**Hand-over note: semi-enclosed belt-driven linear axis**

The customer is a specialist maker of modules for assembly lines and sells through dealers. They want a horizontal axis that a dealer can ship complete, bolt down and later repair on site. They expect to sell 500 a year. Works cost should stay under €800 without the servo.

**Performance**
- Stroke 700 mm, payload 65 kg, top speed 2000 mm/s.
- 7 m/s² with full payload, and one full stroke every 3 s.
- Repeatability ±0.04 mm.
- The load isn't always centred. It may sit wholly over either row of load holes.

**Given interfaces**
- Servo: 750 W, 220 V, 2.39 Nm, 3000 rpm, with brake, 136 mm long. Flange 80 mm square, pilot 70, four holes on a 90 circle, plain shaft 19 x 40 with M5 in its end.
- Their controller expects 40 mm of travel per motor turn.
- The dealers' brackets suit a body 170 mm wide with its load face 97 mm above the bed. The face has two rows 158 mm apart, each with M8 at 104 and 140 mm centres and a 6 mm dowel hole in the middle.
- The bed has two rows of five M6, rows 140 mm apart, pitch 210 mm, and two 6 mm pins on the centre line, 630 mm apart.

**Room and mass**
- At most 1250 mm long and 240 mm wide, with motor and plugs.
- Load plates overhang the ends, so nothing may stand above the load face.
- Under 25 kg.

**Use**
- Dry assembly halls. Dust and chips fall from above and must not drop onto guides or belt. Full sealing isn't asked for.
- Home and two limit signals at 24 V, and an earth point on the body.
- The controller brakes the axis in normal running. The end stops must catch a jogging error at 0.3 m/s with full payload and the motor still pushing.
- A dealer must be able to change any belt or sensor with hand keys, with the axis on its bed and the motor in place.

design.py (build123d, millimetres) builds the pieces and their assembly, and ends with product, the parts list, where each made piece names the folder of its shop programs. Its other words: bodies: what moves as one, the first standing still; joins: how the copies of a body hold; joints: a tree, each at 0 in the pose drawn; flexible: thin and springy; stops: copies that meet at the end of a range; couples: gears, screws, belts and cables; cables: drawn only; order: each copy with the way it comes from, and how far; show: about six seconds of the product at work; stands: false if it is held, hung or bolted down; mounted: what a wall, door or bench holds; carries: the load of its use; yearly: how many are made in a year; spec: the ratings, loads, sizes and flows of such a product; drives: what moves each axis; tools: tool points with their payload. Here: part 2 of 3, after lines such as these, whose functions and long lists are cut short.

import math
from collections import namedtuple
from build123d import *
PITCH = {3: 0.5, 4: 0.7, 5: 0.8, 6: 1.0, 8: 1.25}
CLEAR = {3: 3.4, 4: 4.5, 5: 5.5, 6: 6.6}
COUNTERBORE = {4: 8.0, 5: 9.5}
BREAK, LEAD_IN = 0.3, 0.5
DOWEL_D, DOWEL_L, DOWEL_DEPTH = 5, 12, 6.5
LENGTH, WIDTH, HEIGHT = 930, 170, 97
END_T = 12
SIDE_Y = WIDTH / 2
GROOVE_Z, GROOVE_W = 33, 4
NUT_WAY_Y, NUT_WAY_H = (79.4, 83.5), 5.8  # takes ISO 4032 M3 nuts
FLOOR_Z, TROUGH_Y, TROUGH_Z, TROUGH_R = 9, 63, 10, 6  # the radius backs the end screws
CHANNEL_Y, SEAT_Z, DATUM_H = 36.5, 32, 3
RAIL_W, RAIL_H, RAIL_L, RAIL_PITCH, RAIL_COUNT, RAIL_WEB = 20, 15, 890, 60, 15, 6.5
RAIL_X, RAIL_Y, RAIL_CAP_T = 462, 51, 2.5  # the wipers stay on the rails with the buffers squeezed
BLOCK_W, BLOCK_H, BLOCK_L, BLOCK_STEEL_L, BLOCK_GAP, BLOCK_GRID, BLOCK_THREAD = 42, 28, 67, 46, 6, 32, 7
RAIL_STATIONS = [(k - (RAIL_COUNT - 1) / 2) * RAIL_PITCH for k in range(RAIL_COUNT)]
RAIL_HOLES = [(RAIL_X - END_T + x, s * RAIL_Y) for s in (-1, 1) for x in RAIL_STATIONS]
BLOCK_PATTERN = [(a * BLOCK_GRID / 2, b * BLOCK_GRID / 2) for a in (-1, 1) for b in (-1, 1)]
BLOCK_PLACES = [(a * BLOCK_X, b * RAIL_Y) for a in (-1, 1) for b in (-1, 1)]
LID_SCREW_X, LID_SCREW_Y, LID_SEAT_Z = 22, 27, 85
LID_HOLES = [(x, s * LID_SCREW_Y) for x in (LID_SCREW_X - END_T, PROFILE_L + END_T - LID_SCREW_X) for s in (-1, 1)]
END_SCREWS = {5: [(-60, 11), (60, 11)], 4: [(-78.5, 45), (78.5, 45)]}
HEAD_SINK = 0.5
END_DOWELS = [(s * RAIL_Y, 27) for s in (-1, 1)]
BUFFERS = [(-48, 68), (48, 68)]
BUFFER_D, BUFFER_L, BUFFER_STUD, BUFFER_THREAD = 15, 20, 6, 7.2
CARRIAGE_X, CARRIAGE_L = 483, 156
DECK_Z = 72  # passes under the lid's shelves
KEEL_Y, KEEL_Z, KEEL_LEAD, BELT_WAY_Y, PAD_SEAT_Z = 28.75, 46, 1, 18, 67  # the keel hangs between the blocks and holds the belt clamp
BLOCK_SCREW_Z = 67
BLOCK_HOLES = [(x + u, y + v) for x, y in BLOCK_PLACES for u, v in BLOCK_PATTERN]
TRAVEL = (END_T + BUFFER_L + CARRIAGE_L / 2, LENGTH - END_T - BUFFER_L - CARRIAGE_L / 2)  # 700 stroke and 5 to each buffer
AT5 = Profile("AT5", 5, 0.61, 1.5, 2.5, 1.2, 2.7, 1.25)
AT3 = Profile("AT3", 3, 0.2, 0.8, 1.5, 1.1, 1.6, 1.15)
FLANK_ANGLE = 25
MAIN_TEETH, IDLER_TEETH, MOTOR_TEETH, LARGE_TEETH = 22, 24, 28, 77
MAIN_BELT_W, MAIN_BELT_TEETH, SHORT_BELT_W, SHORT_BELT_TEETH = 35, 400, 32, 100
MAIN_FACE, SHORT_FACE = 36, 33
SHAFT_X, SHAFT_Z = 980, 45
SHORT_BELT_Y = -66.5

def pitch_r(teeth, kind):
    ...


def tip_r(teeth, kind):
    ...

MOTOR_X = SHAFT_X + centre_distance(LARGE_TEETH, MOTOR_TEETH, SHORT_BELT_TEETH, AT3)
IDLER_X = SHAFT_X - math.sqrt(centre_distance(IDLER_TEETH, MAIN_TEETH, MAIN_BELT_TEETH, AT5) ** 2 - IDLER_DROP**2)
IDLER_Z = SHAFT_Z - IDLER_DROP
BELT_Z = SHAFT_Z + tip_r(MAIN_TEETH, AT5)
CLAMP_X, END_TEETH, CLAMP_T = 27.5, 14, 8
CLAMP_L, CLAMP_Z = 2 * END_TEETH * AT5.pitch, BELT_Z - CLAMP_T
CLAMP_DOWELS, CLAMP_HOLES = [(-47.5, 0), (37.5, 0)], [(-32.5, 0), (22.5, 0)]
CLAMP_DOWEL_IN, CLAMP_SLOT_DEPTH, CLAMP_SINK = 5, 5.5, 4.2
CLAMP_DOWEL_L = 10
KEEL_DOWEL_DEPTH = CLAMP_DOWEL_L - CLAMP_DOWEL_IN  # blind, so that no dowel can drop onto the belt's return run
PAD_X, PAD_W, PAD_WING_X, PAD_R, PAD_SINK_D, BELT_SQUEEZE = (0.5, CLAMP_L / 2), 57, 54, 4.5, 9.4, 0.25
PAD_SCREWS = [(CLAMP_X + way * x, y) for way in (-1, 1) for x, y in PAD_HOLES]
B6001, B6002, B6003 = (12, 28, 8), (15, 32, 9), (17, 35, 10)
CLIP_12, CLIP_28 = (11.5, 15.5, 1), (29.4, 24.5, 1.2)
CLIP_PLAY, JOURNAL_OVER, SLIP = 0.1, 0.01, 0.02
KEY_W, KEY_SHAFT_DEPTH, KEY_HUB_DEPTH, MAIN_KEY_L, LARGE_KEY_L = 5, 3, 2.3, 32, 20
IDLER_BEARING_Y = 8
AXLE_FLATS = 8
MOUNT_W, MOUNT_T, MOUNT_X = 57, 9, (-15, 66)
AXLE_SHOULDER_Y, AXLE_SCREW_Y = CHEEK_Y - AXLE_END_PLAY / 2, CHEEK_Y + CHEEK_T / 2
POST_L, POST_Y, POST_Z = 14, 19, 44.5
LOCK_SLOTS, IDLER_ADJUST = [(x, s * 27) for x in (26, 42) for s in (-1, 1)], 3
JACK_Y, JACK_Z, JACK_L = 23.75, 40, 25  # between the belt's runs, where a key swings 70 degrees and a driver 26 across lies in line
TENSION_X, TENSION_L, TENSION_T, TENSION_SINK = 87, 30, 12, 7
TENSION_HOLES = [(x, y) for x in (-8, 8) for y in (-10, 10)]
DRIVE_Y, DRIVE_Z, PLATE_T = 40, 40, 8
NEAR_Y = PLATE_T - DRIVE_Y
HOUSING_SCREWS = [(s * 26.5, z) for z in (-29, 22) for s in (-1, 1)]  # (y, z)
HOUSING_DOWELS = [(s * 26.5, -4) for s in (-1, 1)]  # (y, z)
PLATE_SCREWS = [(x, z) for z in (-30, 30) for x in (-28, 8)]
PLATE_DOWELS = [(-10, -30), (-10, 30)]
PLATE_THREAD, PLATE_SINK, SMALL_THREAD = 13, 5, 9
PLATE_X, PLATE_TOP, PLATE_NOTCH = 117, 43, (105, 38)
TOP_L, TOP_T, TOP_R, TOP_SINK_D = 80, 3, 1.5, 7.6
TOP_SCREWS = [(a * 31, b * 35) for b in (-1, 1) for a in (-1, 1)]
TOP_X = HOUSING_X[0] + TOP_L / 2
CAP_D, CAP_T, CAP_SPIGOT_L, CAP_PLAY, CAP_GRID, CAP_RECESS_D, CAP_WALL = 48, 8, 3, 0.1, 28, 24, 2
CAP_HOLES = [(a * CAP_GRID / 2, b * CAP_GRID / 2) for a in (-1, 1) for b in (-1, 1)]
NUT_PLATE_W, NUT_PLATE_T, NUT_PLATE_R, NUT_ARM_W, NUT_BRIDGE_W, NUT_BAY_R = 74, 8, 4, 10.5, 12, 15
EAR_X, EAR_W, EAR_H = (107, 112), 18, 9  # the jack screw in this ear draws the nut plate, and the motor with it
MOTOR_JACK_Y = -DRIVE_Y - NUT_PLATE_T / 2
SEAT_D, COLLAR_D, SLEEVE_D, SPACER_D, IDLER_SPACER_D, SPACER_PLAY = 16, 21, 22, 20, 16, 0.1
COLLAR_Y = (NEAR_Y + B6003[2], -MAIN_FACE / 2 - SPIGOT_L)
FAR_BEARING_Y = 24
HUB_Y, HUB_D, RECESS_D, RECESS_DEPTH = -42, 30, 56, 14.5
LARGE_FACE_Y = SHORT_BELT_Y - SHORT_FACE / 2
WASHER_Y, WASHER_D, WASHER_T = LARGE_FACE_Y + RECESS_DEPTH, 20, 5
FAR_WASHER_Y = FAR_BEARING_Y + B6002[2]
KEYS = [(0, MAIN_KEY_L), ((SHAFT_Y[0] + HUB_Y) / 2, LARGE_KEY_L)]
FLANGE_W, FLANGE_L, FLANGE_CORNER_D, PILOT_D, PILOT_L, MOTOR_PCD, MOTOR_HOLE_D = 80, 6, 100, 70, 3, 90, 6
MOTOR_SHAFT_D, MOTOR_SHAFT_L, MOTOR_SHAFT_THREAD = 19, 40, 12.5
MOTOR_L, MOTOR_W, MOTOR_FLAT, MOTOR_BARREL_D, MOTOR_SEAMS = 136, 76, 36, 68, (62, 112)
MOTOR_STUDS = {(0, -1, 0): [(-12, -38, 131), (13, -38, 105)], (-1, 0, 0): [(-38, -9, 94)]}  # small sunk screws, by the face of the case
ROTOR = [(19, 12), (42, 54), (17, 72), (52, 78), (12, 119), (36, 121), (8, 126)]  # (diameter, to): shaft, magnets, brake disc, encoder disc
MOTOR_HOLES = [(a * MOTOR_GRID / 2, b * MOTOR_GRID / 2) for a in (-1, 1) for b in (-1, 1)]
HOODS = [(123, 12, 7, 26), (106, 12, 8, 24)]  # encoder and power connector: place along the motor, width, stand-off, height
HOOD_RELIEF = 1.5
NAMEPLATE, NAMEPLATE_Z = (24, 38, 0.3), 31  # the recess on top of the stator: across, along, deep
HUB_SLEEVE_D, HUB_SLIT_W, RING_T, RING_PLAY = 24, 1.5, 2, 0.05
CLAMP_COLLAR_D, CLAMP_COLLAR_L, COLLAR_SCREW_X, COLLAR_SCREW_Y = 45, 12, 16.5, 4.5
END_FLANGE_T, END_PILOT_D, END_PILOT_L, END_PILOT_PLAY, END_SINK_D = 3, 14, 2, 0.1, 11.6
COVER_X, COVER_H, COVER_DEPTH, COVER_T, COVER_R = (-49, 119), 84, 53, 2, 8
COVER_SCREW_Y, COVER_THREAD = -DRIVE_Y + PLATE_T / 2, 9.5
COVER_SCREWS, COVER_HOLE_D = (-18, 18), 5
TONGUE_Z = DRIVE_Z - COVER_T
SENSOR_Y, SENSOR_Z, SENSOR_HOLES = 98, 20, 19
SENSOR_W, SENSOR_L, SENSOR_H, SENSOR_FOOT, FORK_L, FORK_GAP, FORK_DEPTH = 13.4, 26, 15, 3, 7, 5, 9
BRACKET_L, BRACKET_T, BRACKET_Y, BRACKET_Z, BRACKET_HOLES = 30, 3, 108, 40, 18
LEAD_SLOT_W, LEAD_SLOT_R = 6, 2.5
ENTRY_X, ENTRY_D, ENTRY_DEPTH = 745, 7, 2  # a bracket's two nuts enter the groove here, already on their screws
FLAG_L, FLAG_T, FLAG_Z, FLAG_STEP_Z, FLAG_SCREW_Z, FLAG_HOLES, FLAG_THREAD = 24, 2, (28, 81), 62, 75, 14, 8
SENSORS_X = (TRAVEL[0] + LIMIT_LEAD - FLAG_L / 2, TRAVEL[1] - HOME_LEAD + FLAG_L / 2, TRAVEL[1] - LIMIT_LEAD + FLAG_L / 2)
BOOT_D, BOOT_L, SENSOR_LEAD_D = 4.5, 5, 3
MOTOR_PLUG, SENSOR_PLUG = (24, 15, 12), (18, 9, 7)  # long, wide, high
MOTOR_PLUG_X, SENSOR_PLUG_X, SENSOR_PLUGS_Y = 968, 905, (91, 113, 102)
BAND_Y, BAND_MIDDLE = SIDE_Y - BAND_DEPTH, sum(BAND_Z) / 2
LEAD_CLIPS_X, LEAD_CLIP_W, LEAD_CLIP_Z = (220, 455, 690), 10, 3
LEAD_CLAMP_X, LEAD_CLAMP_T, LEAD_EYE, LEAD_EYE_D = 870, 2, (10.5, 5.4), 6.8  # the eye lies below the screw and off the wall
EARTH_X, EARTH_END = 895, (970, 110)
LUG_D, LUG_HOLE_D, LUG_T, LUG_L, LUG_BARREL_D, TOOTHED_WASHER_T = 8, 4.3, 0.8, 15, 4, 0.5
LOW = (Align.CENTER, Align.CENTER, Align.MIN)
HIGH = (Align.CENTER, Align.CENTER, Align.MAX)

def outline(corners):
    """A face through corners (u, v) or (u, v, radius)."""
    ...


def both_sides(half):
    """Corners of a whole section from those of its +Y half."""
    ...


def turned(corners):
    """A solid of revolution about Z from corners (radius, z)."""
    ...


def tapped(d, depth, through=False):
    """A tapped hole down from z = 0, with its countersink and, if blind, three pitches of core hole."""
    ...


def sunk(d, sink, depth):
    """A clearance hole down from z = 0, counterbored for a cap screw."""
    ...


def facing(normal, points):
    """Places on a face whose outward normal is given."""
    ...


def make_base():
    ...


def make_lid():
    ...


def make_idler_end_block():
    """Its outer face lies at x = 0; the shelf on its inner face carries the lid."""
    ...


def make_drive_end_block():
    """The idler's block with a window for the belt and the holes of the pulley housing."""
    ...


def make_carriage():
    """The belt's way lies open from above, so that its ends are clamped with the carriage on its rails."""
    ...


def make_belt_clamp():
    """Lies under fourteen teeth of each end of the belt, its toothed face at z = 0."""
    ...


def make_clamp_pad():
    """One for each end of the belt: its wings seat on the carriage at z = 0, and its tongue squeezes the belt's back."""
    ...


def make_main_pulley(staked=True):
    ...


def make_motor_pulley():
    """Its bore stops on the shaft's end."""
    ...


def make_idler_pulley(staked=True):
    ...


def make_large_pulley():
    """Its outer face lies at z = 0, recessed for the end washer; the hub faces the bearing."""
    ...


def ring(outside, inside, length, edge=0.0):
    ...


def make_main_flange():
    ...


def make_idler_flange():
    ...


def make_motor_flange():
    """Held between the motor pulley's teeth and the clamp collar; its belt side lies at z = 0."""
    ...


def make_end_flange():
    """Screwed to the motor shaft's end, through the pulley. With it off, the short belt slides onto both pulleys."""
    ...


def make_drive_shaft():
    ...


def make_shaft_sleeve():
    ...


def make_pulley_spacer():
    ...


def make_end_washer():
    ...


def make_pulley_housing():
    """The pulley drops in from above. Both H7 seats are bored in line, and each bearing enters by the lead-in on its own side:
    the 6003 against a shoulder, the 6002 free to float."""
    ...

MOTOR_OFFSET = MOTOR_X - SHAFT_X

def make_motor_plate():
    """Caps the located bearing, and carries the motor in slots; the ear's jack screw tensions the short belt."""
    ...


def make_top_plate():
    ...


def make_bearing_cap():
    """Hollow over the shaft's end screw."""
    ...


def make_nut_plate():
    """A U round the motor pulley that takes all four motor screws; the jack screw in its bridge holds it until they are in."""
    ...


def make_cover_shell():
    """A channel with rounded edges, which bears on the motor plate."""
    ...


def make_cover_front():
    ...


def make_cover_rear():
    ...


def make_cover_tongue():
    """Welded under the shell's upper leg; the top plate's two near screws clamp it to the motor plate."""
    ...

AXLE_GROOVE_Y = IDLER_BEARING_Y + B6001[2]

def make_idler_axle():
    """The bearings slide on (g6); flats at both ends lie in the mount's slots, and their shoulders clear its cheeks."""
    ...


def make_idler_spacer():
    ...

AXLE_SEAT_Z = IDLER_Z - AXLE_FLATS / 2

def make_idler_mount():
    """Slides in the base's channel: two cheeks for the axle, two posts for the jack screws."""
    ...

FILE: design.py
def make_tension_block():
    """Fixed to the floor; the belt's return run passes between its lugs."""
    with BuildPart() as part:
        with Locations((0, 0, FLOOR_Z)):
            Box(TENSION_L, MOUNT_W, TENSION_T, align=LOW)
        with Locations([((POST_L - TENSION_L) / 2, s * (MOUNT_W / 2 + POST_Y) / 2, FLOOR_Z) for s in (-1, 1)]):
            Box(POST_L, MOUNT_W / 2 - POST_Y, POST_Z - FLOOR_Z, align=LOW)
        with Locations([(x, y, FLOOR_Z + TENSION_T) for x, y in TENSION_HOLES]):
            add(sunk(5, TENSION_SINK, TENSION_T), mode=Mode.SUBTRACT)
        with Locations(facing((1, 0, 0), [(POST_L - TENSION_L / 2, s * JACK_Y, JACK_Z) for s in (-1, 1)])):
            add(tapped(5, POST_L, through=True), mode=Mode.SUBTRACT)
    return part.part


# ---------------------------------------------------------------- sensing

LEAD_SLOT = both_sides([(LEAD_SLOT_W / 2, BRACKET_Y), (LEAD_SLOT_W / 2, SENSOR_Y - LEAD_SLOT_W / 2, LEAD_SLOT_R)])


def make_sensor_bracket():
    """The sensor's lead drops into an open slot, so a sensor is changed with its plug on."""
    t, low = BRACKET_T, SENSOR_Z - BRACKET_T
    section = [(SIDE_Y, BRACKET_Z), (SIDE_Y, low, 2 * t), (BRACKET_Y, low), (BRACKET_Y, SENSOR_Z), (SIDE_Y + t, SENSOR_Z, t), (SIDE_Y + t, BRACKET_Z)]
    with BuildPart() as part:
        extrude(Plane.YZ * outline(section), BRACKET_L / 2, both=True)
        with Locations(facing((0, 1, 0), [(s * BRACKET_HOLES / 2, SIDE_Y + t, GROOVE_Z) for s in (-1, 1)])):
            Hole(CLEAR[3] / 2, t)
        extrude(Plane.XY.offset(low) * outline(LEAD_SLOT), t, dir=(0, 0, 1), mode=Mode.SUBTRACT)
        with Locations((0, SENSOR_Y, SENSOR_Z)):
            with GridLocations(SENSOR_HOLES, 1, 2, 1):
                add(tapped(3, t, through=True), mode=Mode.SUBTRACT)
    return part.part


def make_flag():
    t, blade = FLAG_T, SENSOR_Y - FLAG_T / 2
    section = [(SIDE_Y, FLAG_Z[1]), (SIDE_Y, FLAG_STEP_Z, 2 * t), (blade, FLAG_STEP_Z, t), (blade, FLAG_Z[0]),
               (blade + t, FLAG_Z[0]), (blade + t, FLAG_STEP_Z + t, 2 * t), (SIDE_Y + t, FLAG_STEP_Z + t, t), (SIDE_Y + t, FLAG_Z[1])]
    with BuildPart() as part:
        extrude(Plane.YZ * outline(section), FLAG_L / 2, both=True)
        with Locations(facing((0, 1, 0), [(s * FLAG_HOLES / 2, SIDE_Y + t, FLAG_SCREW_Z) for s in (-1, 1)])):
            Hole(CLEAR[3] / 2, t)
    return part.part


# ---------------------------------------------------------------- bought units

def rail_section(play=0.0):
    y = RAIL_W / 2 + play
    return outline(both_sides([(y, 0), (y, 5), (y - 2.5, 7), (y - 2.5, 9.5), (y, 11.5), (y, RAIL_H - 1.5), (y - 1.5, RAIL_H + play)]))


def make_guide_rail():
    with BuildPart() as part:
        extrude(Plane.YZ * rail_section(), RAIL_L / 2, both=True)
        with Locations([(x, 0, RAIL_H) for x in RAIL_STATIONS]):
            CounterBoreHole(3, COUNTERBORE[5] / 2, RAIL_H - RAIL_WEB, RAIL_H)
    return part.part


def make_rail_cap():
    """Closes a screw's counterbore flush, so that the wipers pass."""
    # It is 0.2 oversize as sold, and drawn as pressed in
    with BuildPart() as part:
        Cylinder(COUNTERBORE[5] / 2 + SLIP, RAIL_CAP_T, align=LOW)
        chamfer(part.edges().sort_by(Axis.Z)[0], BREAK)
    return part.part


def make_guide_block():
    """Steel body, two end caps with wipers, and a grease nipple on +X."""
    with BuildPart() as part:
        with Locations((0, 0, BLOCK_GAP)):
            Box(BLOCK_STEEL_L, BLOCK_W, BLOCK_H - BLOCK_GAP, align=LOW)
            Box(BLOCK_L, BLOCK_W - 1, BLOCK_H - BLOCK_GAP - 0.5, align=LOW)
        extrude(Plane.YZ * rail_section(0.05), BLOCK_L, both=True, mode=Mode.SUBTRACT)
        with Locations(facing((1, 0, 0), [(BLOCK_L / 2, 0, BLOCK_H - 6)])):
            add(turned([(0, 0), (4, 0), (4, 3.5), (2.2, 5), (3.2, 7), (2, 10), (0, 10)]))
        with Locations([(x, y, BLOCK_H) for x, y in BLOCK_PATTERN]):
            Hole(5 / 2, BLOCK_THREAD)
    return part.part


def rotor_body(gap=0.0):
    with BuildPart() as part:
        for (d, z1), z0 in zip(ROTOR, [-MOTOR_SHAFT_L] + [z for _, z in ROTOR]):
            with Locations((0, 0, z0 - gap)):
                Cylinder((d - JOURNAL_OVER) / 2 + gap, z1 - z0 + 2 * gap, align=LOW)
    return part.part


def make_servo_motor():
    """Stator, brake and encoder cap behind the flange at z = 0, with two connector hoods on -X."""
    with BuildPart() as part:
        with BuildSketch():
            Rectangle(FLANGE_W, FLANGE_W)
            Circle(FLANGE_CORNER_D / 2, mode=Mode.INTERSECT)
            with Locations(MOTOR_HOLES):
                Circle(MOTOR_HOLE_D / 2, mode=Mode.SUBTRACT)
        extrude(amount=FLANGE_L)
        Cylinder(PILOT_D / 2, PILOT_L, align=HIGH)
        joints = (FLANGE_L, *MOTOR_SEAMS, MOTOR_L)
        for z0, z1 in zip(joints, joints[1:]):
            with BuildPart(Plane.XY.offset(z0)) as section:
                with BuildSketch(Plane.XY.offset(z0)):
                    Circle(MOTOR_BARREL_D / 2)
                    RectangleRounded(MOTOR_W, MOTOR_FLAT, 1.5)
                    RectangleRounded(MOTOR_FLAT, MOTOR_W, 1.5)
                extrude(amount=z1 - z0)
                chamfer(section.faces().sort_by(Axis.Z)[-1].edges(), 0.7)
        for z, w, reach, h in HOODS:
            with BuildSketch(Plane.YZ.offset(-MOTOR_W / 2)):
                with Locations((0, z)):
                    RectangleRounded(h, w, 2)
            extrude(amount=-reach)
        # The encoder's hood has a window, the power hood two ribs
        z, w, reach, h = HOODS[0]
        with Locations((-MOTOR_W / 2 - reach, 0, z)):
            Box(2 * HOOD_RELIEF, h / 2, w / 2, mode=Mode.SUBTRACT)
        z, w, reach, h = HOODS[1]
        with Locations([(-MOTOR_W / 2 - reach, 0, z + s * w / 4) for s in (-1, 1)]):
            Box(2 * HOOD_RELIEF, h * 3 / 4, w / 6)
        with Locations((0, -MOTOR_W / 2, NAMEPLATE_Z)):
            Box(NAMEPLATE[0], 2 * NAMEPLATE[2], NAMEPLATE[1], mode=Mode.SUBTRACT)
        for normal, places in MOTOR_STUDS.items():
            with Locations(facing(normal, places)):
                Hole(1.5, 1)
        add(rotor_body(0.1), mode=Mode.SUBTRACT)
    return part.part


def make_servo_rotor():
    """The plain shaft (h6) with all that turns inside the case."""
    with BuildPart() as part:
        add(rotor_body())
        chamfer(part.edges().sort_by(Axis.Z)[0], LEAD_IN)
        with Locations(facing((0, 0, -1), [(0, 0, -MOTOR_SHAFT_L)])):
            add(tapped(5, MOTOR_SHAFT_THREAD), mode=Mode.SUBTRACT)
    return part.part


def make_clamp_collar():
    """Slit on +X; its screw comes from +Y."""
    r = CLAMP_COLLAR_D / 2
    with BuildPart() as part:
        add(ring(CLAMP_COLLAR_D, HUB_SLEEVE_D, CLAMP_COLLAR_L, LEAD_IN))
        Box(r, HUB_SLIT_W, CLAMP_COLLAR_L, align=(Align.MIN, Align.CENTER, Align.MIN), mode=Mode.SUBTRACT)
        with Locations(facing((0, 1, 0), [(COLLAR_SCREW_X, r, CLAMP_COLLAR_L / 2)])):
            CounterBoreHole(CLEAR[5] / 2, CAP_HEAD[5] / 2 + 0.2, r - COLLAR_SCREW_Y, r)
            Hole(5 / 2, 2 * r)
    return part.part


def belt_station(left, right, kind, s):
    """Where a belt's land lies at s along its cords, and the way it faces. Pulleys are (x, z, teeth); s runs from the left one over the top."""
    (xa, za, ta), (xb, zb, tb) = left, right
    apart, heading = math.hypot(xb - xa, zb - za), math.atan2(zb - za, xb - xa)
    spread = math.acos(pitch_r(ta - tb, kind) / apart)
    run, angle = apart * math.sin(spread), heading + spread
    for (x, z, teeth), (x2, z2, teeth2), wrap in ((left, right, 2 * spread), (right, left, math.tau - 2 * spread)):
        if s <= run:
            break
        s, (x, z, teeth) = s - run, (x2, z2, teeth2)
        turn = min(s / pitch_r(teeth, kind), wrap)
        s, angle = s - turn * pitch_r(teeth, kind), angle - turn
        if turn < wrap:
            break
    r = tip_r(teeth, kind)
    return x + r * math.cos(angle) + s * math.sin(angle), z + r * math.sin(angle) - s * math.cos(angle), math.degrees(angle)


def belt(left, right, kind, teeth, first, width):
    """A toothed belt round two pulleys, its first tooth at first along the upper run."""
    (xa, za, ta), (xb, zb, tb) = left, right
    heading = math.atan2(zb - za, xb - xa)
    spread = math.acos(pitch_r(ta - tb, kind) / math.hypot(xb - xa, zb - za))
    a, b = ([(x + (tip_r(t, kind) + kind.back) * math.cos(heading + k), z + (tip_r(t, kind) + kind.back) * math.sin(heading + k)) for k in (spread, far, -spread)]
            for (x, z, t), far in ((left, math.pi), (right, 0)))
    root, toothed = kind.tip / 2 + kind.height * math.tan(math.radians(FLANK_ANGLE)), []
    for k in range(teeth):
        before, (x, z, angle), after = (belt_station(left, right, kind, (first + k * kind.pitch + step) % (teeth * kind.pitch)) for step in (-root, 0, root))
        tip = [Vector(x, z) + Vector(-kind.height, side * kind.tip / 2).rotate(Axis.Z, angle) for side in (1, -1)]
        toothed += [before[:2], *tip, after[:2]]
    with BuildPart() as part:
        with BuildLine() as back:
            ThreePointArc(*a)
            ThreePointArc(*b)
            Line(a[0], b[0])
            Line(a[2], b[2])
        extrude(Plane.XZ.offset(width / 2) * Face(back.wire(), [Wire.make_polygon(toothed)]), width, dir=(0, 1, 0), clean=False)
    return part.part


# The belts' teeth lie in the clamp's and the pulleys' gaps; a turn is about +Y, from +X to a pulley's first tooth
MAIN_LOOP = ((IDLER_X, IDLER_Z, IDLER_TEETH), (SHAFT_X, SHAFT_Z, MAIN_TEETH), AT5)
SHORT_LOOP = ((SHAFT_X, SHAFT_Z, LARGE_TEETH), (MOTOR_X, SHAFT_Z, MOTOR_TEETH), AT3)
CLAMPED_TOOTH_X = CARRIAGE_X + CLAMP_X + AT5.pitch / 2
MAIN_FIRST = (CLAMPED_TOOTH_X - IDLER_X) % AT5.pitch
IDLER_TURN = math.degrees((MAIN_FIRST + AT5.pitch / 2) / pitch_r(IDLER_TEETH, AT5)) - 90
SHAFT_TURN = math.degrees(((CLAMPED_TOOTH_X - SHAFT_X) % AT5.pitch + AT5.pitch / 2) / pitch_r(MAIN_TEETH, AT5)) - 90
SHORT_SPREAD = math.acos(pitch_r(LARGE_TEETH - MOTOR_TEETH, AT3) / MOTOR_OFFSET)
SHORT_FIRST = ((math.radians(SHAFT_TURN) + SHORT_SPREAD) * pitch_r(LARGE_TEETH, AT3) + AT3.pitch / 2) % AT3.pitch
MOTOR_TURN = math.degrees(((SHORT_FIRST - MOTOR_OFFSET * math.sin(SHORT_SPREAD) + AT3.pitch / 2) % AT3.pitch) / pitch_r(MOTOR_TEETH, AT3) - SHORT_SPREAD)


def make_main_belt():
    """Cut from the roll, and tensioned to 900 N a run."""
    return belt(*MAIN_LOOP, MAIN_BELT_TEETH, MAIN_FIRST, MAIN_BELT_W)


def make_short_belt():
    """Tensioned to 190 N a run, which puts 360 N on the motor's shaft."""
    return belt(*SHORT_LOOP, SHORT_BELT_TEETH, SHORT_FIRST, SHORT_BELT_W)


def make_buffer():
    """A pair gives 292 N/mm and has 10 mm free to work in: 14 J, the full payload coasting at 0.6 m/s or driven at 0.4 m/s.
    It is no crash stop for full speed."""
    with BuildPart() as part:
        Cylinder(BUFFER_D / 2, BUFFER_L, align=LOW)
        fillet(part.edges().sort_by(Axis.Z)[-1], 2)
        Cylinder(4 / 2, BUFFER_STUD, align=HIGH)
    return part.part


def make_sensor():
    """The lead leaves through a moulded boot under its foot."""
    with BuildPart() as part:
        Cylinder(BOOT_D / 2, BOOT_L, align=HIGH)
        Box(SENSOR_L, SENSOR_W, SENSOR_FOOT, align=LOW)
        Box(FORK_L, SENSOR_W, SENSOR_H, align=LOW)
        with Locations((0, 0, SENSOR_H)):
            Box(FORK_L, FORK_GAP, FORK_DEPTH, align=HIGH, mode=Mode.SUBTRACT)
        with GridLocations(SENSOR_HOLES, 1, 2, 1):
            Hole(3.2 / 2)
    return part.part


def make_lead_clip():
    """A pad that sticks on at z = 0, and a springy eye along X."""
    with BuildPart() as part:
        Box(LEAD_CLIP_W, LEAD_CLIP_W, 1, align=LOW)
        with BuildSketch(Plane.YZ):
            with Locations((0, LEAD_CLIP_Z)):
                Circle(SENSOR_LEAD_D / 2 + 1)
                Circle(SENSOR_LEAD_D / 2 + 0.1, mode=Mode.SUBTRACT)
                Rectangle(SENSOR_LEAD_D - 1, SENSOR_LEAD_D, align=(Align.CENTER, Align.MIN), mode=Mode.SUBTRACT)
        extrude(amount=LEAD_CLIP_W / 2, both=True)
    return part.part


def make_lead_clamp():
    """A P-clip that grips the three sensor leads, so that a pull on a plug doesn't reach a sensor."""
    with BuildPart() as part:
        with BuildSketch(Plane.YZ):
            Rectangle(LEAD_CLIP_W, LEAD_CLAMP_T, align=(Align.CENTER, Align.MIN))
            with Locations((0, LEAD_CLAMP_T)):
                Rectangle(LEAD_EYE[0], LEAD_CLAMP_T / 2, align=(Align.MIN, Align.MAX))
            with Locations(LEAD_EYE):
                Circle(LEAD_EYE_D / 2 + 0.9)
                Circle(LEAD_EYE_D / 2 - 0.1, mode=Mode.SUBTRACT)
        extrude(amount=LEAD_CLIP_W / 2, both=True)
        Hole(CLEAR[4] / 2)
    return part.part


def make_earth_lug():
    """A ring terminal; its lead enters the barrel at x = LUG_L."""
    with BuildPart() as part:
        with BuildSketch():
            Circle(LUG_D / 2)
            Rectangle(LUG_L * 2 / 3, LUG_BARREL_D - 1, align=(Align.MIN, Align.CENTER))
            Circle(LUG_HOLE_D / 2, mode=Mode.SUBTRACT)
        extrude(amount=LUG_T)
        with BuildSketch(Plane.YZ.offset(LUG_L)):
            with Locations((0, LUG_BARREL_D / 2 + 0.1)):
                Circle(LUG_BARREL_D / 2)
        extrude(amount=-LUG_L / 2)
    return part.part


def make_plug(length, w, h):
    """A keyed, latching plug; its lead enters at x = 0."""
    with BuildPart() as part:
        with BuildSketch(Plane.YZ):
            with Locations((0, h / 2)):
                RectangleRounded(w, h, 1)
        extrude(amount=length)
        with Locations((length * 2 / 3, 0, h)):
            Box(length / 2, 4, 2, align=LOW)
        with Locations((length, 0, h / 2)):
            Box(length / 2, w - 3, h - 3, mode=Mode.SUBTRACT)
        with Locations((length * 7 / 8, 0, 1)):
            Box(length / 4, 2, 2, align=LOW)
    return part.part


# ---------------------------------------------------------------- standard parts

SOCKET = {3: 2.5, 4: 3, 5: 4, 6: 5}
CAP_HEAD = {3: 5.5, 4: 7, 5: 8.5, 6: 10}
SUNK_HEAD = {3: 6.72, 4: 8.96, 5: 11.2}


def screw(d, length, head, socket, socket_depth):
    """A shank down from z = 0 under a head of corners (radius, z), with a hexagon socket."""
    top, tip = head[-1][1], 0.1 * d
    with BuildPart() as part:
        add(turned([(0, -length), (d / 2 - tip, -length), (d / 2, tip - length), *head, (0, top)]))
        with BuildSketch(Plane.XY.offset(top)):
            RegularPolygon(socket / 2, 6, major_radius=False)
        extrude(amount=-socket_depth, mode=Mode.SUBTRACT)
    return part.part


def make_cap_screw(d, length):
    r = CAP_HEAD[d] / 2
    return screw(d, length, [(d / 2, 0), (r, 0), (r, 0.9 * d), (r - 0.08 * d, d)], SOCKET[d], 0.55 * d)


def make_button_screw(d, length):
    return screw(d, length, [(d / 2, 0), (0.95 * d, 0), (0.95 * d, 0.08 * d), (0.86 * d, 0.22 * d), (0.65 * d, 0.42 * d), (0.4 * d, 0.55 * d)], SOCKET[d] - 0.5, 0.33 * d)


def make_sunk_screw(d, length):
    return screw(d, length, [(d / 2, (d - SUNK_HEAD[d]) / 2), (SUNK_HEAD[d] / 2, 0)], SOCKET[d] - (0.5 if d < 5 else 1), 0.45 * d)


def make_nut(d, flats, height):
    with BuildPart() as part:
        with BuildSketch():
            RegularPolygon(flats / 2, 6, major_radius=False)
            Circle(d / 2, mode=Mode.SUBTRACT)
        extrude(amount=height)
    return part.part


def make_dowel(length):
    with BuildPart() as part:
        Cylinder(DOWEL_D / 2, length, align=LOW)
        chamfer(part.edges().filter_by(GeomType.CIRCLE), LEAD_IN)
    return part.part


def make_key(length):
    with BuildPart() as part:
        with BuildSketch(Plane.YZ):
            SlotOverall(length, KEY_W, rotation=90)
        extrude(amount=KEY_W)
    return part.part


def make_circlip(groove, edge, thickness):
    with BuildPart() as part:
        add(ring(max(groove, edge), min(groove, edge), thickness))
        Box(groove, groove / 6, thickness, align=(Align.MIN, Align.CENTER, Align.MIN), mode=Mode.SUBTRACT)
    return part.part


def make_bearing(d, outside, width):
    """The inner ring, and the outer ring with its balls and seals."""
    race = d + 0.32 * (outside - d)
    return ring(race, d, width), ring(outside, race + 0.6, width, BREAK)


# ---------------------------------------------------------------- the product

def toward(normal, point):
    return Plane(origin=point, z_dir=normal).location


def across(x, y, z, turn=0.0):
    """The place of a round piece whose axis lies along +Y."""
    return Location((x, y, z), (-90, 0, turn))


def outward(side):
    """Turns a flange so that its back looks to the far side (1) or the near one (-1)."""
    return Rotation(90 - 90 * side, 0, 0)


def on_shaft(y):
    return across(SHAFT_X, y, SHAFT_Z, SHAFT_TURN)


def on_motor(y):
    return across(MOTOR_X, y, SHAFT_Z, MOTOR_TURN)


def on_idler(y, turn=0.0):
    return across(IDLER_X, y, IDLER_Z, turn)


if __name__ == "__main__":
    drive = Location((SHAFT_X, 0, SHAFT_Z))
    ends = [Location((0, 0, 0)), Location((LENGTH, 0, 0), (0, 0, 180))]
    rail, rail_cap, block, buffer = make_guide_rail(), make_rail_cap(), make_guide_block(), make_buffer()
    dowel, clamp_dowel = make_dowel(DOWEL_L), make_dowel(CLAMP_DOWEL_L)
    motor_plug, sensor_plug = make_plug(*MOTOR_PLUG), make_plug(*SENSOR_PLUG)
    end_washer, pad, bracket, sensor, lead_clip, lug = make_end_washer(), make_clamp_pad(), make_sensor_bracket(), make_sensor(), make_lead_clip(), make_earth_lug()
    main_flange, idler_flange = make_main_flange(), make_idler_flange()
    inner_6001, outer_6001 = make_bearing(*B6001)
    inner_6002, outer_6002 = make_bearing(*B6002)
    inner_6003, outer_6003 = make_bearing(*B6003)
    axle_clip, bore_clip = make_circlip(*CLIP_12), make_circlip(*CLIP_28)
    m3x12, m4x10, m4x16 = make_cap_screw(3, 12), make_cap_screw(4, 10), make_cap_screw(4, 16)
    m5x12, m5x16, m5x20, m6x16, jack = make_cap_screw(5, 12), make_cap_screw(5, 16), make_cap_screw(5, 20), make_cap_screw(6, 16), make_cap_screw(5, JACK_L)
    button_m3x6, button_m3x8, button_m4x8, button_m4x10 = make_button_screw(3, 6), make_button_screw(3, 8), make_button_screw(4, 8), make_button_screw(4, 10)
    sunk_m3x10, sunk_m4x12 = make_sunk_screw(3, 10), make_sunk_screw(4, 12)
    shaft_ends = [toward((0, -1, 0), (SHAFT_X, WASHER_Y, SHAFT_Z)), toward((0, 1, 0), (SHAFT_X, FAR_WASHER_Y, SHAFT_Z))]
    washer, nut_m3 = ring(10, 5.3, 1), make_nut(3, 5.5, 2.4)
    sides, clamp = (-1, 1), Location((CARRIAGE_X + CLAMP_X, 0, 0))
    collar, pulley_end = on_motor(SHORT_BELT_Y + SHORT_FACE / 2 + RING_T), on_motor(SHORT_BELT_Y - SHORT_FACE / 2) * outward(-1)
    idler_bearings = (-IDLER_BEARING_Y - B6001[2], IDLER_BEARING_Y)
    assembly = Compound(children=[
        Location((END_T, 0, 0)) * make_base(),  # Base-1
        Location((END_T, 0, 0)) * make_lid(),  # Lid-1
        ends[0] * make_idler_end_block(),  # Idler end block-1
        ends[1] * make_drive_end_block(),  # Drive end block-1
        *[Location((END_T + x, y, LID_SEAT_Z)) * m4x10 for x, y in LID_HOLES],  # Lid screw
        *[end * toward((-1, 0, 0), (5 + HEAD_SINK, y, z)) * m5x16 for end in ends for y, z in END_SCREWS[5]],  # Lower end screw
        *[end * toward((-1, 0, 0), (4 + HEAD_SINK, y, z)) * m4x16 for end in ends for y, z in END_SCREWS[4]],  # Upper end screw
        *[end * toward((1, 0, 0), (END_T + DOWEL_DEPTH - DOWEL_L, y, z)) * dowel for end in ends for y, z in END_DOWELS],  # Dowel
        *[end * toward((1, 0, 0), (END_T, y, z)) * buffer for end in ends for y, z in BUFFERS],  # Buffer
        *[Location((RAIL_X, s * RAIL_Y, SEAT_Z)) * rail for s in sides],  # Guide rail
        *[Location((END_T + x, y, SEAT_Z + RAIL_WEB)) * m5x16 for x, y in RAIL_HOLES],  # Rail screw
        *[Location((END_T + x, y, SEAT_Z + RAIL_H - RAIL_CAP_T)) * rail_cap for x, y in RAIL_HOLES],  # Rail cap

        Location((CARRIAGE_X, 0, 0)) * make_carriage(),  # Carriage-1
        *[Location((CARRIAGE_X + x, y, SEAT_Z), (0, 0, 180 * (x < 0))) * block for x, y in BLOCK_PLACES],  # Guide block
        *[Location((CARRIAGE_X + x, y, BLOCK_SCREW_Z)) * m5x12 for x, y in BLOCK_HOLES],  # Block screw
        clamp * Location((0, 0, BELT_Z)) * make_belt_clamp(),  # Belt clamp-1
        *[clamp * Location((x, y, CLAMP_Z - KEEL_DOWEL_DEPTH)) * clamp_dowel for x, y in CLAMP_DOWELS],  # Clamp dowel
        *[clamp * toward((0, 0, -1), (x, y, KEEL_Z + CLAMP_SINK)) * m4x10 for x, y in CLAMP_HOLES],  # Clamp screw
        *[clamp * Location((0, 0, PAD_SEAT_Z), (0, 0, turn)) * pad for turn in (180, 0)],  # Clamp pad
        *[Location((CARRIAGE_X + x, y, DECK_Z - (PAD_SINK_D - SUNK_HEAD[4]) / 2)) * sunk_m4x12 for x, y in PAD_SCREWS],  # Pad screw
        Location((0, 0, 0)) * make_main_belt(),  # Main belt-1

        Location((IDLER_X, 0, 0)) * make_idler_mount(),  # Idler mount-1
        on_idler(0) * make_idler_axle(),  # Idler axle-1
        on_idler(-IDLER_BEARING_Y) * make_idler_spacer(),  # Idler spacer-1
        on_idler(0, IDLER_TURN) * make_idler_pulley(),  # Idler pulley-1
        *[on_idler(s * MAIN_FACE / 2) * outward(s) * idler_flange for s in sides],  # Idler flange
        *[on_idler(y) * inner_6001 for y in idler_bearings],  # Idler bearing inner
        *[on_idler(y) * outer_6001 for y in idler_bearings],  # Idler bearing outer
        *[on_idler(y) * axle_clip for y in (-AXLE_GROOVE_Y - CLIP_12[2], AXLE_GROOVE_Y)],  # Axle circlip
        *[on_idler(y) * bore_clip for y in (-AXLE_GROOVE_Y - CLIP_28[2], AXLE_GROOVE_Y)],  # Bore circlip
        *[Location((IDLER_X, s * AXLE_SCREW_Y, AXLE_SEAT_Z + AXLE_FLATS)) * m4x16 for s in sides],  # Axle screw
        *[Location((IDLER_X + x, y, FLOOR_Z + MOUNT_T)) * washer for x, y in LOCK_SLOTS],  # Lock washer
        *[Location((IDLER_X + x, y, FLOOR_Z + MOUNT_T + 1)) * m5x16 for x, y in LOCK_SLOTS],  # Lock screw
        Location((IDLER_X + TENSION_X, 0, 0)) * make_tension_block(),  # Tension block-1
        *[Location((IDLER_X + TENSION_X + x, y, FLOOR_Z + TENSION_T - TENSION_SINK)) * m5x12 for x, y in TENSION_HOLES],  # Tension block screw
        *[toward((1, 0, 0), (IDLER_X + MOUNT_X[1] + JACK_L, s * JACK_Y, JACK_Z)) * jack for s in sides],  # Jack screw

        drive * make_pulley_housing(),  # Pulley housing-1
        *[toward((-1, 0, 0), (LENGTH - END_T + 5 + HEAD_SINK, y, SHAFT_Z + z)) * m5x16 for y, z in HOUSING_SCREWS],  # Housing screw

        *[toward((1, 0, 0), (LENGTH + DOWEL_DEPTH - DOWEL_L, y, SHAFT_Z + z)) * dowel for y, z in HOUSING_DOWELS],  # Dowel
        on_shaft(0) * make_drive_shaft(),  # Drive shaft-1
        on_shaft(KEYS[0][0]) * Location((SEAT_D / 2 - KEY_SHAFT_DEPTH, 0, 0)) * make_key(MAIN_KEY_L),  # Main key-1
        on_shaft(KEYS[1][0]) * Location((SEAT_D / 2 - KEY_SHAFT_DEPTH, 0, 0)) * make_key(LARGE_KEY_L),  # Large pulley key-1
        on_shaft(0) * make_main_pulley(),  # Main pulley-1
        *[on_shaft(s * MAIN_FACE / 2) * outward(s) * main_flange for s in sides],  # Main flange
        on_shaft(-COLLAR_Y[1]) * make_pulley_spacer(),  # Pulley spacer-1
        on_shaft(FAR_BEARING_Y) * inner_6002,  # Floating bearing inner-1
        on_shaft(FAR_BEARING_Y) * outer_6002,  # Floating bearing outer-1
        on_shaft(NEAR_Y) * inner_6003,  # Located bearing inner-1
        on_shaft(NEAR_Y) * outer_6003,  # Located bearing outer-1
        on_shaft(HUB_Y) * make_shaft_sleeve(),  # Shaft sleeve-1
        on_shaft(LARGE_FACE_Y) * make_large_pulley(),  # Large pulley-1
        *[end * end_washer for end in shaft_ends],  # End washer
        *[end * Location((0, 0, WASHER_T)) * m6x16 for end in shaft_ends],  # Shaft screw
        across(SHAFT_X, DRIVE_Y, SHAFT_Z) * make_bearing_cap(),  # Bearing cap-1
        *[drive * across(x, DRIVE_Y + CAP_T, z) * m3x12 for x, z in CAP_HOLES],  # Cap screw
        drive * Location((TOP_X, 0, DRIVE_Z)) * make_top_plate(),  # Top plate-1
        *[drive * Location((TOP_X + x, y, DRIVE_Z + TOP_T - (TOP_SINK_D - SUNK_HEAD[3]) / 2)) * sunk_m3x10 for x, y in TOP_SCREWS],  # Top plate screw

        drive * make_motor_plate(),  # Motor plate-1
        *[drive * toward((0, -1, 0), (x, PLATE_SINK - DRIVE_Y, z)) * m5x12 for x, z in PLATE_SCREWS],  # Plate screw
        *[drive * across(x, NEAR_Y + DOWEL_DEPTH - DOWEL_L, z) * dowel for x, z in PLATE_DOWELS],  # Dowel
        across(MOTOR_X, NEAR_Y, SHAFT_Z) * make_servo_motor(),  # Servo motor-1
        on_motor(NEAR_Y) * make_servo_rotor(),  # Servo rotor-1
        *[across(MOTOR_X + x, NEAR_Y + FLANGE_L, SHAFT_Z + z) * m5x20 for x, z in MOTOR_HOLES],  # Motor screw
        across(MOTOR_X, -DRIVE_Y - NUT_PLATE_T, SHAFT_Z) * make_nut_plate(),  # Nut plate-1
        drive * toward((1, 0, 0), (EAR_X[1], MOTOR_JACK_Y, 0)) * m4x16,  # Motor jack screw-1
        on_motor(SHORT_BELT_Y) * make_motor_pulley(),  # Motor pulley-1
        on_motor(SHORT_BELT_Y + SHORT_FACE / 2) * make_motor_flange(),  # Motor flange-1
        collar * make_clamp_collar(),  # Clamp collar-1
        collar * toward((0, 1, 0), (COLLAR_SCREW_X, COLLAR_SCREW_Y, CLAMP_COLLAR_L / 2)) * m5x16,  # Collar screw-1
        pulley_end * make_end_flange(),  # End flange-1
        pulley_end * Location((0, 0, END_FLANGE_T - (END_SINK_D - SUNK_HEAD[5]) / 2)) * make_sunk_screw(5, 25),  # End flange screw-1
        Location((0, SHORT_BELT_Y, 0)) * make_short_belt(),  # Short belt-1
        drive * make_cover_shell(),  # Cover shell-1
        drive * Plane.YZ.offset(COVER_X[0]).location * make_cover_front(),  # Cover front-1
        drive * Plane.YZ.offset(PLATE_X).location * make_cover_rear(),  # Cover rear-1
        drive * Location((TOP_X, 0, TONGUE_Z)) * make_cover_tongue(),  # Cover tongue-1
        *[drive * toward((1, 0, 0), (COVER_X[1], COVER_SCREW_Y, z)) * button_m4x10 for z in COVER_SCREWS],  # Cover screw

        *[Location((x, 0, 0)) * bracket for x in SENSORS_X],  # Sensor bracket
        *[across(x + s * BRACKET_HOLES / 2, NUT_WAY_Y[1] - 2.4, GROOVE_Z) * nut_m3 for x in SENSORS_X for s in sides],  # Groove nut
        *[across(x + s * BRACKET_HOLES / 2, SIDE_Y + BRACKET_T, GROOVE_Z) * button_m3x8 for x in SENSORS_X for s in sides],  # Bracket screw
        *[Location((x, SENSOR_Y, SENSOR_Z)) * sensor for x in SENSORS_X],  # Sensor
        *[Location((x + s * SENSOR_HOLES / 2, SENSOR_Y, SENSOR_Z + SENSOR_FOOT)) * button_m3x6 for x in SENSORS_X for s in sides],  # Sensor screw
        Location((CARRIAGE_X, 0, 0)) * make_flag(),  # Flag-1
        *[across(CARRIAGE_X + s * FLAG_HOLES / 2, SIDE_Y + FLAG_T, FLAG_SCREW_Z) * button_m3x8 for s in sides],  # Flag screw
        *[across(x, BAND_Y, BAND_MIDDLE) * lead_clip for x in LEAD_CLIPS_X],  # Lead clip
        across(LEAD_CLAMP_X, BAND_Y, BAND_MIDDLE) * make_lead_clamp(),  # Lead clamp-1
        across(LEAD_CLAMP_X, BAND_Y + LEAD_CLAMP_T, BAND_MIDDLE) * button_m4x8,  # Lead clamp screw-1
        across(EARTH_X, BAND_Y, BAND_MIDDLE) * ring(LUG_D, LUG_HOLE_D, TOOTHED_WASHER_T),  # Earth washer-1
        across(EARTH_X, BAND_Y + TOOTHED_WASHER_T, BAND_MIDDLE) * lug,  # Earth lug-1
        across(EARTH_X, BAND_Y + TOOTHED_WASHER_T + LUG_T, BAND_MIDDLE) * button_m4x8,  # Earth screw-1
        Location((*EARTH_END, 0), (0, 0, 180)) * lug,  # Earth lug-2
        *[Location((SENSOR_PLUG_X, y, 0)) * sensor_plug for y in SENSOR_PLUGS_Y],  # Sensor plug
        Location((MOTOR_PLUG_X, NEAR_Y + HOODS[0][0], 0), (0, 0, 180)) * motor_plug,  # Encoder plug-1
        Location((MOTOR_PLUG_X, NEAR_Y + HOODS[1][0], 0), (0, 0, 180)) * motor_plug,  # Power plug-1
    ])


def copies(name, last, first=1):
    return [f"{name}-{k}" for k in range(first, last + 1)]


def made(name, material, finish, **more):
    return {name: {"folder": name.lower().replace(" ", "_"), "material": material, "finish": finish, **more}}


def put(names, way=None, travel=40, **more):
    return {"put": [names] if isinstance(names, str) else names, **({"from": way, "travel": travel} if way else {}), **more}


def radial(turn):
    return [math.cos(math.radians(turn)), 0, -math.sin(math.radians(turn))]


def sensor_lead(k):
    """Down from its boot, along the far wall, through its third of the clamp's eye, and to its own plug."""
    x, third = SENSORS_X[k], math.radians((210, 330, 90)[k])
    y, z = BAND_Y + LEAD_EYE[1] + 0.58 * SENSOR_LEAD_D * math.cos(third), BAND_MIDDLE - LEAD_EYE[0] + 0.58 * SENSOR_LEAD_D * math.sin(third)
    clipped = [(clip, BAND_Y + LEAD_CLIP_Z, BAND_MIDDLE) for clip in LEAD_CLIPS_X if clip > x]
    along = [[(x + 24, SENSOR_Y - 5, 2), *clipped, (SENSORS_X[1] - BRACKET_L, y, z)], [(x + 24, SENSOR_Y - 2, 2)], []][k]
    way = [*along, *[(LEAD_CLAMP_X + s * LEAD_CLIP_W / 2, y, z) for s in (-1, 1)], (SENSOR_PLUG_X, SENSOR_PLUGS_Y[k], SENSOR_PLUG[2] / 2)]
    return {"d": SENSOR_LEAD_D, "finish": "black rubber", "through": [["frame", [x, SENSOR_Y, SENSOR_Z - BOOT_L], DOWN], *[["frame", list(p), FORE] for p in way]]}


def earth_lead():
    way = [(EARTH_X + LUG_L, BAND_Y + TOOTHED_WASHER_T + LUG_BARREL_D / 2, BAND_MIDDLE), (EARTH_END[0] - LUG_L, EARTH_END[1], LUG_BARREL_D / 2)]
    return {"d": 3.5, "finish": "#6fae2e plastic", "through": [["frame", list(p), FORE] for p in way]}


def sensor_steps(k):
    """A sensor is built on its bracket, whose nuts enter the groove and slide to their place."""
    pair = [copies(name, 2 * k + 2, 2 * k + 1) for name in ("Bracket screw", "Groove nut", "Sensor screw")]
    return [{"group": f"sensor {k + 1}", "steps": [put(f"Sensor bracket-{k + 1}"), put(pair[0], FAR), put(pair[1], NEAR), put(f"Sensor-{k + 1}", FAR), put(pair[2], UP)]},
            put(f"@sensor {k + 1}", path=[[ENTRY_X - SENSORS_X[k], 0, 0], [0, 30, 0]])]


def motor_lead(d, hood):
    z, _, reach, h = hood
    return {"d": d, "finish": "black rubber", "through": [
        ["frame", [MOTOR_X - (MOTOR_W + reach) / 2, NEAR_Y + z, SHAFT_Z - h / 2], DOWN], ["frame", [MOTOR_PLUG_X, NEAR_Y + z, MOTOR_PLUG[2] / 2], BACK]]}


UP, DOWN, FORE, BACK, FAR, NEAR = [0, 0, 1], [0, 0, -1], [1, 0, 0], [-1, 0, 0], [0, 1, 0], [0, -1, 0]
AL6061, AL6063, AL5052, FREE_STEEL = "aluminium 6061-T6", "aluminium 6063-T6", "aluminium 5052-H32", "free-cutting steel 11SMnPb30"
SILVER, COVER_PAINT = "anodised aluminium", "#cfced4 paint"
SERVO, GUIDE = "AC servo motor 750 W 220 V 3000 rpm 2.39 Nm, 80 flange, plain shaft, with 24 V brake and encoder", f"linear ball guide size 20, black rail 20 x 15 x {RAIL_L} with two blocks"
RANGE = [x - CARRIAGE_X for x in TRAVEL]
MM_A_DEGREE = MAIN_TEETH * AT5.pitch / 360

product = {
    "name": "Belt-driven linear axis, 170 class",
    "yearly": 500,
    "pieces": {
        **made("Base", AL6063, SILVER), **made("Lid", AL6063, SILVER), **made("Carriage", AL6061, SILVER),
        **made("Idler end block", AL6061, SILVER), **made("Drive end block", AL6061, SILVER),
        **made("Belt clamp", AL6061, "aluminium"), **made("Clamp pad", AL6061, "aluminium"),
        **made("Idler mount", AL6061, SILVER), **made("Tension block", AL6061, SILVER),
        **made("Idler axle", "steel C45", "blackened steel"), **made("Idler spacer", FREE_STEEL, "blackened steel"),
        **made("Idler pulley", AL6061, "aluminium", set=True), **made("Idler flange", "steel DC01", "zinc steel"),
        **made("Main pulley", AL6061, "aluminium", set=True), **made("Main flange", "steel DC01", "zinc steel"),
        **made("Motor pulley", AL6061, "aluminium"), **made("Motor flange", FREE_STEEL, "blackened steel"), **made("End flange", FREE_STEEL, "blackened steel"),
        **made("Large pulley", AL6061, "aluminium"), **made("Drive shaft", "steel C45", "blackened steel"),
        **made("Pulley spacer", FREE_STEEL, "blackened steel"), **made("Shaft sleeve", FREE_STEEL, "blackened steel"), **made("End washer", FREE_STEEL, "blackened steel"),
        **made("Pulley housing", AL6061, SILVER), **made("Motor plate", AL6061, SILVER), **made("Bearing cap", AL6061, SILVER),
        **made("Top plate", AL5052, "#2a2a2a paint"), **made("Nut plate", "mild steel S235", "zinc steel"),
        **made("Cover shell", AL5052, COVER_PAINT), **made("Cover front", AL5052, COVER_PAINT), **made("Cover rear", AL5052, COVER_PAINT),
        **made("Cover tongue", AL5052, COVER_PAINT),
        **made("Sensor bracket", "steel DC01", "zinc steel"), **made("Flag", "steel DC01", "zinc steel"),
        "Servo motor": {"bought": SERVO, "finish": "#2c2c2c paint", "material": "aluminium", "grams": 2100},
        "Servo rotor": {"bought": SERVO, "finish": "steel", "material": "steel", "grams": 800,
                        "threads": [{"male": False, "d": 5, "pitch": PITCH[5], "from": [0, 0, -MOTOR_SHAFT_L], "to": [0, 0, MOTOR_SHAFT_THREAD - MOTOR_SHAFT_L]}]},
        "Clamp collar": {"bought": f"slit clamp collar {HUB_SLEEVE_D} x {CLAMP_COLLAR_D} x {CLAMP_COLLAR_L}, for an M5 screw", "finish": "blackened steel", "material": "steel C45",
                         "threads": [{"male": False, "d": 5, "pitch": PITCH[5], "from": [COLLAR_SCREW_X, -HUB_SLIT_W / 2, CLAMP_COLLAR_L / 2],
                                      "to": [COLLAR_SCREW_X, -math.sqrt(CLAMP_COLLAR_D**2 / 4 - COLLAR_SCREW_X**2), CLAMP_COLLAR_L / 2]}]},
        "Guide rail": {"bought": GUIDE, "finish": "blackened steel", "material": "hardened steel", "grams": 1800},
        "Guide block": {"bought": GUIDE, "finish": "steel", "material": "hardened steel", "grams": 220,
                        "threads": [{"male": False, "d": 5, "pitch": PITCH[5], "from": [x, y, BLOCK_H], "to": [x, y, BLOCK_H - BLOCK_THREAD]} for x, y in BLOCK_PATTERN]},
        "Rail cap": {"bought": "rail hole cap C5", "finish": "#3c3e42 plastic", "material": "acetal (POM)"},
        "Main belt": {"bought": f"timing belt AT5 x 35, polyurethane with steel cords, {MAIN_BELT_TEETH * AT5.pitch} long", "finish": "black rubber", "material": "TPU", "grams": 225},
        "Short belt": {"bought": f"endless timing belt AT3-{SHORT_BELT_TEETH * AT3.pitch} x {SHORT_BELT_W}", "finish": "black rubber", "material": "TPU", "grams": 22},
        "Buffer": {"bought": "polyurethane buffer 15 x 20 with M4 stud", "finish": "black rubber", "material": "TPU", "grams": 6,
                   "threads": [{"male": True, "d": 4, "pitch": PITCH[4], "from": [0, 0, 0], "to": [0, 0, -BUFFER_STUD]}]},
        "Sensor": {"bought": "slotted photo-interrupter sensor, 5 mm gap, 5 to 24 V 35 mA, NPN, with lead", "finish": "black plastic", "material": "PC", "grams": 4},
        "Lead clip": {"bought": "self-adhesive cable clip for a 3 mm lead", "finish": "black plastic", "material": "PA6"},
        "Lead clamp": {"bought": "P-clip for a 6.5 mm bundle, M4", "finish": "black plastic", "material": "PA6"},
        "Earth lug": {"bought": "ring terminal DIN 46234 M4, 2.5 mm2", "finish": "zinc steel", "material": "copper"},
        "Earth washer": {"bought": "serrated lock washer DIN 6798 A 4.3", "finish": "zinc steel", "material": "spring steel"},
        "Sensor plug": {"bought": "keyed plug, 3 ways, 24 V 1 A", "finish": "black plastic", "material": "PA6 V0", "grams": 2},
        "Encoder plug": {"bought": "keyed shielded plug, 9 ways, 5 V 1 A", "finish": "black plastic", "material": "PA6 V0", "grams": 6},
        "Power plug": {"bought": "keyed plug, 6 ways, 300 V 15 A", "finish": "black plastic", "material": "PA6 V0", "grams": 8},
        **{f"{name} bearing {side}": {"bought": f"BEARING {size}"} for name, size in (("Idler", 6001), ("Floating", 6002), ("Located", 6003)) for side in ("inner", "outer")},
        **{name: {"bought": f"circlip {size}", "finish": "blackened steel", "material": "spring steel", "flexible": True}
           for name, size in (("Axle circlip", "DIN 471 12 x 1"), ("Bore circlip", "DIN 472 28 x 1.2"))},
        **{name: {"bought": f"parallel key DIN 6885 A 5 x 5 x {length}", "finish": "steel", "material": "steel C45"} for name, length in (("Main key", MAIN_KEY_L), ("Large pulley key", LARGE_KEY_L))},
        "Lid screw": {"bought": "ISO4762 M4x10", "finish": "blackened steel"}, "Rail screw": {"bought": "ISO4762 M5x16", "finish": "blackened steel"},
        **{name: {"bought": size, "finish": "stainless steel"} for name, size in {
            "Lower end screw": "ISO4762 M5x16", "Upper end screw": "ISO4762 M4x16", "Top plate screw": "ISO10642 M3x10", "Cover screw": "ISO7380 M4x10"}.items()},
        **{name: {"bought": size} for name, size in {
            "Dowel": "ISO2338 5x12", "Clamp dowel": "ISO2338 5x10", "Pad screw": "ISO10642 M4x12", "Earth screw": "ISO7380 M4x8", "Block screw": "ISO4762 M5x12",
            "Clamp screw": "ISO4762 M4x10", "Axle screw": "ISO4762 M4x16", "Lock washer": "ISO7089 M5", "Lock screw": "ISO4762 M5x16",
            "Tension block screw": "ISO4762 M5x12", "Jack screw": "ISO4762 M5x25", "Motor jack screw": "ISO4762 M4x16", "Housing screw": "ISO4762 M5x16",
            "Shaft screw": "ISO4762 M6x16", "Cap screw": "ISO4762 M3x12", "Plate screw": "ISO4762 M5x12",
            "Motor screw": "ISO4762 M5x20", "Collar screw": "ISO4762 M5x16", "End flange screw": "ISO10642 M5x25", "Groove nut": "ISO4032 M3",
            "Bracket screw": "ISO7380 M3x8", "Sensor screw": "ISO7380 M3x6", "Flag screw": "ISO7380 M3x8", "Lead clamp screw": "ISO7380 M4x8"}.items()},
    },
    "bodies": {
        "frame": ["Base-1"],
        "carriage": ["Carriage-1", *copies("Guide block", 4), *copies("Block screw", 16), "Belt clamp-1", *copies("Clamp pad", 2), *copies("Pad screw", 8),
                     *copies("Clamp dowel", 2), *copies("Clamp screw", 2), "Flag-1", *copies("Flag screw", 2)],
        "drive shaft": ["Drive shaft-1", "Main key-1", "Large pulley key-1", "Main pulley-1", *copies("Main flange", 2), "Pulley spacer-1", "Floating bearing inner-1",
                        "Located bearing inner-1", "Shaft sleeve-1", "Large pulley-1", *copies("End washer", 2), *copies("Shaft screw", 2)],
        "motor shaft": ["Servo rotor-1", "Motor pulley-1", "Motor flange-1", "Clamp collar-1", "Collar screw-1", "End flange-1", "End flange screw-1"],
        "idler": ["Idler pulley-1", *copies("Idler flange", 2), *copies("Idler bearing outer", 2), *copies("Bore circlip", 2)],
    },
    # All screws on the shafts, the carriage and the idler, and the jack screws, go in with medium thread locker.
    "joins": [
        *[[f"{name} pulley-1", flange, "stake"] for name in ("Main", "Idler") for flange in copies(f"{name} flange", 2)],
        ["Clamp collar-1", "Motor pulley-1", "clamp"], ["Motor pulley-1", "Servo rotor-1", "clamp"],
        # The dowels are m6 pins tapped into H7 holes, a transition fit drawn at its nominal size
        *[[pin, "Base-1", "press"] for pin in copies("Dowel", 4)], *[[pin, "Pulley housing-1", "press"] for pin in copies("Dowel", 8, 5)],
        *[[pin, "Carriage-1", "press"] for pin in copies("Clamp dowel", 2)],
        *[[cap, f"Guide rail-{k // RAIL_COUNT + 1}", "press"] for k, cap in enumerate(copies("Rail cap", 2 * RAIL_COUNT))],
        *[[outer, "Idler pulley-1", "press"] for outer in copies("Idler bearing outer", 2)],
        ["Floating bearing inner-1", "Drive shaft-1", "press"], ["Located bearing inner-1", "Drive shaft-1", "press"],
        *[[clip, "Idler axle-1", "snap"] for clip in copies("Axle circlip", 2)], *[[clip, "Idler pulley-1", "snap"] for clip in copies("Bore circlip", 2)],
        *[[f"Cover {name}-1", "Cover shell-1", "weld"] for name in ("front", "rear", "tongue")],  # TIG, dressed flush
        *[[clip, "Base-1", "glue"] for clip in copies("Lead clip", 3)],
    ],
    # The idler mount (3 mm either way) and the motor (1.5 mm) slide to tension the belts; both are drawn as set and locked
    "joints": [
        {"name": "travel", "type": "slide", "on": "frame", "moves": "carriage", "at": [CARRIAGE_X, 0, SEAT_Z + RAIL_H], "axis": FORE, "range": RANGE},
        {"name": "drive shaft", "type": "hinge", "on": "frame", "moves": "drive shaft", "at": [SHAFT_X, 0, SHAFT_Z], "axis": FAR},
        {"name": "motor shaft", "type": "hinge", "on": "frame", "moves": "motor shaft", "at": [MOTOR_X, NEAR_Y, SHAFT_Z], "axis": FAR},
        {"name": "idler", "type": "hinge", "on": "frame", "moves": "idler", "at": [IDLER_X, 0, IDLER_Z], "axis": FAR},
    ],
    "stops": [{"joint": "travel", "at": RANGE[0], "between": ["Carriage-1", "Buffer-1"]}, {"joint": "travel", "at": RANGE[1], "between": ["Carriage-1", "Buffer-3"]}],
    "couples": [
        {"follows": "drive shaft", "drive": "travel", "ratio": 1 / MM_A_DEGREE, "between": ["Main pulley-1", "Belt clamp-1"], "belt": "Main belt-1"},
        {"follows": "idler", "drive": "drive shaft", "ratio": MAIN_TEETH / IDLER_TEETH, "between": ["Idler pulley-1", "Main pulley-1"], "belt": "Main belt-1"},
        {"follows": "motor shaft", "drive": "drive shaft", "ratio": LARGE_TEETH / MOTOR_TEETH, "between": ["Motor pulley-1", "Large pulley-1"], "belt": "Short belt-1"},
    ],
    # 2.39 Nm over the 40 mm lead give 375 N before friction, and 3000 rpm give 2000 mm/s.
    # The drive's position limits brake the axis ahead of the stroke's ends; switches and buffers guard homing and jogging, at 0.4 m/s at most.
    "drives": [{"joint": "travel", "by": ["Servo motor-1", "Servo rotor-1"], "rated": 368, "peak": 730, "speed": 2000, "brake": True}],
    "tools": [{"on": "Carriage-1", "at": [CARRIAGE_X, 0, HEIGHT], "payload_kg": 65}],
    # The servo drive, its 24 V supply and the stop button stand in the cabinet; the stop brakes the axis, then takes its torque off.
    # The drive's overload trip and the cabinet's breaker guard the motor.
    # Motor: three phases and earth from the drive, 220 V, 4.8 A rated, 14.4 A peak, by the power plug and its 7 mm lead.
    # Earth: the motor's case by that lead; the anodised base by its own screw, serrated washer and 2.5 mm2 lead to the machine's earth bar.
    # Brake: 24 V, 0.4 A from the drive's brake relay, by two more cores of that lead.
    # Encoder: 5 V, 0.2 A and serial data from the drive's feedback port, by the encoder plug and its shielded 6 mm lead.
    # Two limits (normally closed) and home: 24 V, 35 mA each, to the drive's overtravel and home inputs, by a 3 mm lead and a plug each.
    "cables": [motor_lead(6, HOODS[0]), motor_lead(7, HOODS[1]), *[sensor_lead(k) for k in range(3)], earth_lead()],
    "order": [
        put("Base-1"),
        put(copies("Guide rail", 2), UP), put(copies("Rail screw", 30), UP), put(copies("Rail cap", 30), UP),
        put(copies("Guide block", 2), BACK, 500), put(copies("Guide block", 4, 3), FORE, 460),
        put(copies("Dowel", 2), BACK), put(copies("Dowel", 4, 3), FORE),
        {"group": "idler", "steps": [
            put("Idler pulley-1"), put("Idler flange-1", NEAR), put("Idler flange-2", FAR), put("Bore circlip-1", NEAR),
            put(["Idler bearing inner-1", "Idler bearing outer-1"], FAR, 50), put("Idler spacer-1", FAR),
            put(["Idler bearing inner-2", "Idler bearing outer-2"], FAR), put("Bore circlip-2", FAR),
            put("Idler axle-1", FAR, 60), put("Axle circlip-1", NEAR), put("Axle circlip-2", FAR),
            put("Idler mount-1", DOWN), put(copies("Axle screw", 2), UP)]},
        put("@idler", UP, 60), put(copies("Lock washer", 4), UP), put(copies("Lock screw", 4), UP),
        {"group": "jacks", "steps": [put("Tension block-1"), put(copies("Jack screw", 2), FORE)]},
        put("@jacks", UP, 60), put(copies("Tension block screw", 4), UP),
        {"group": "main pulley", "steps": [put("Main pulley-1"), put("Main flange-1", NEAR), put("Main flange-2", FAR)]},
        {"group": "shaft", "steps": [put("Drive shaft-1"), put(["Located bearing inner-1", "Located bearing outer-1"], NEAR, 50), put("Main key-1", radial(SHAFT_TURN))]},
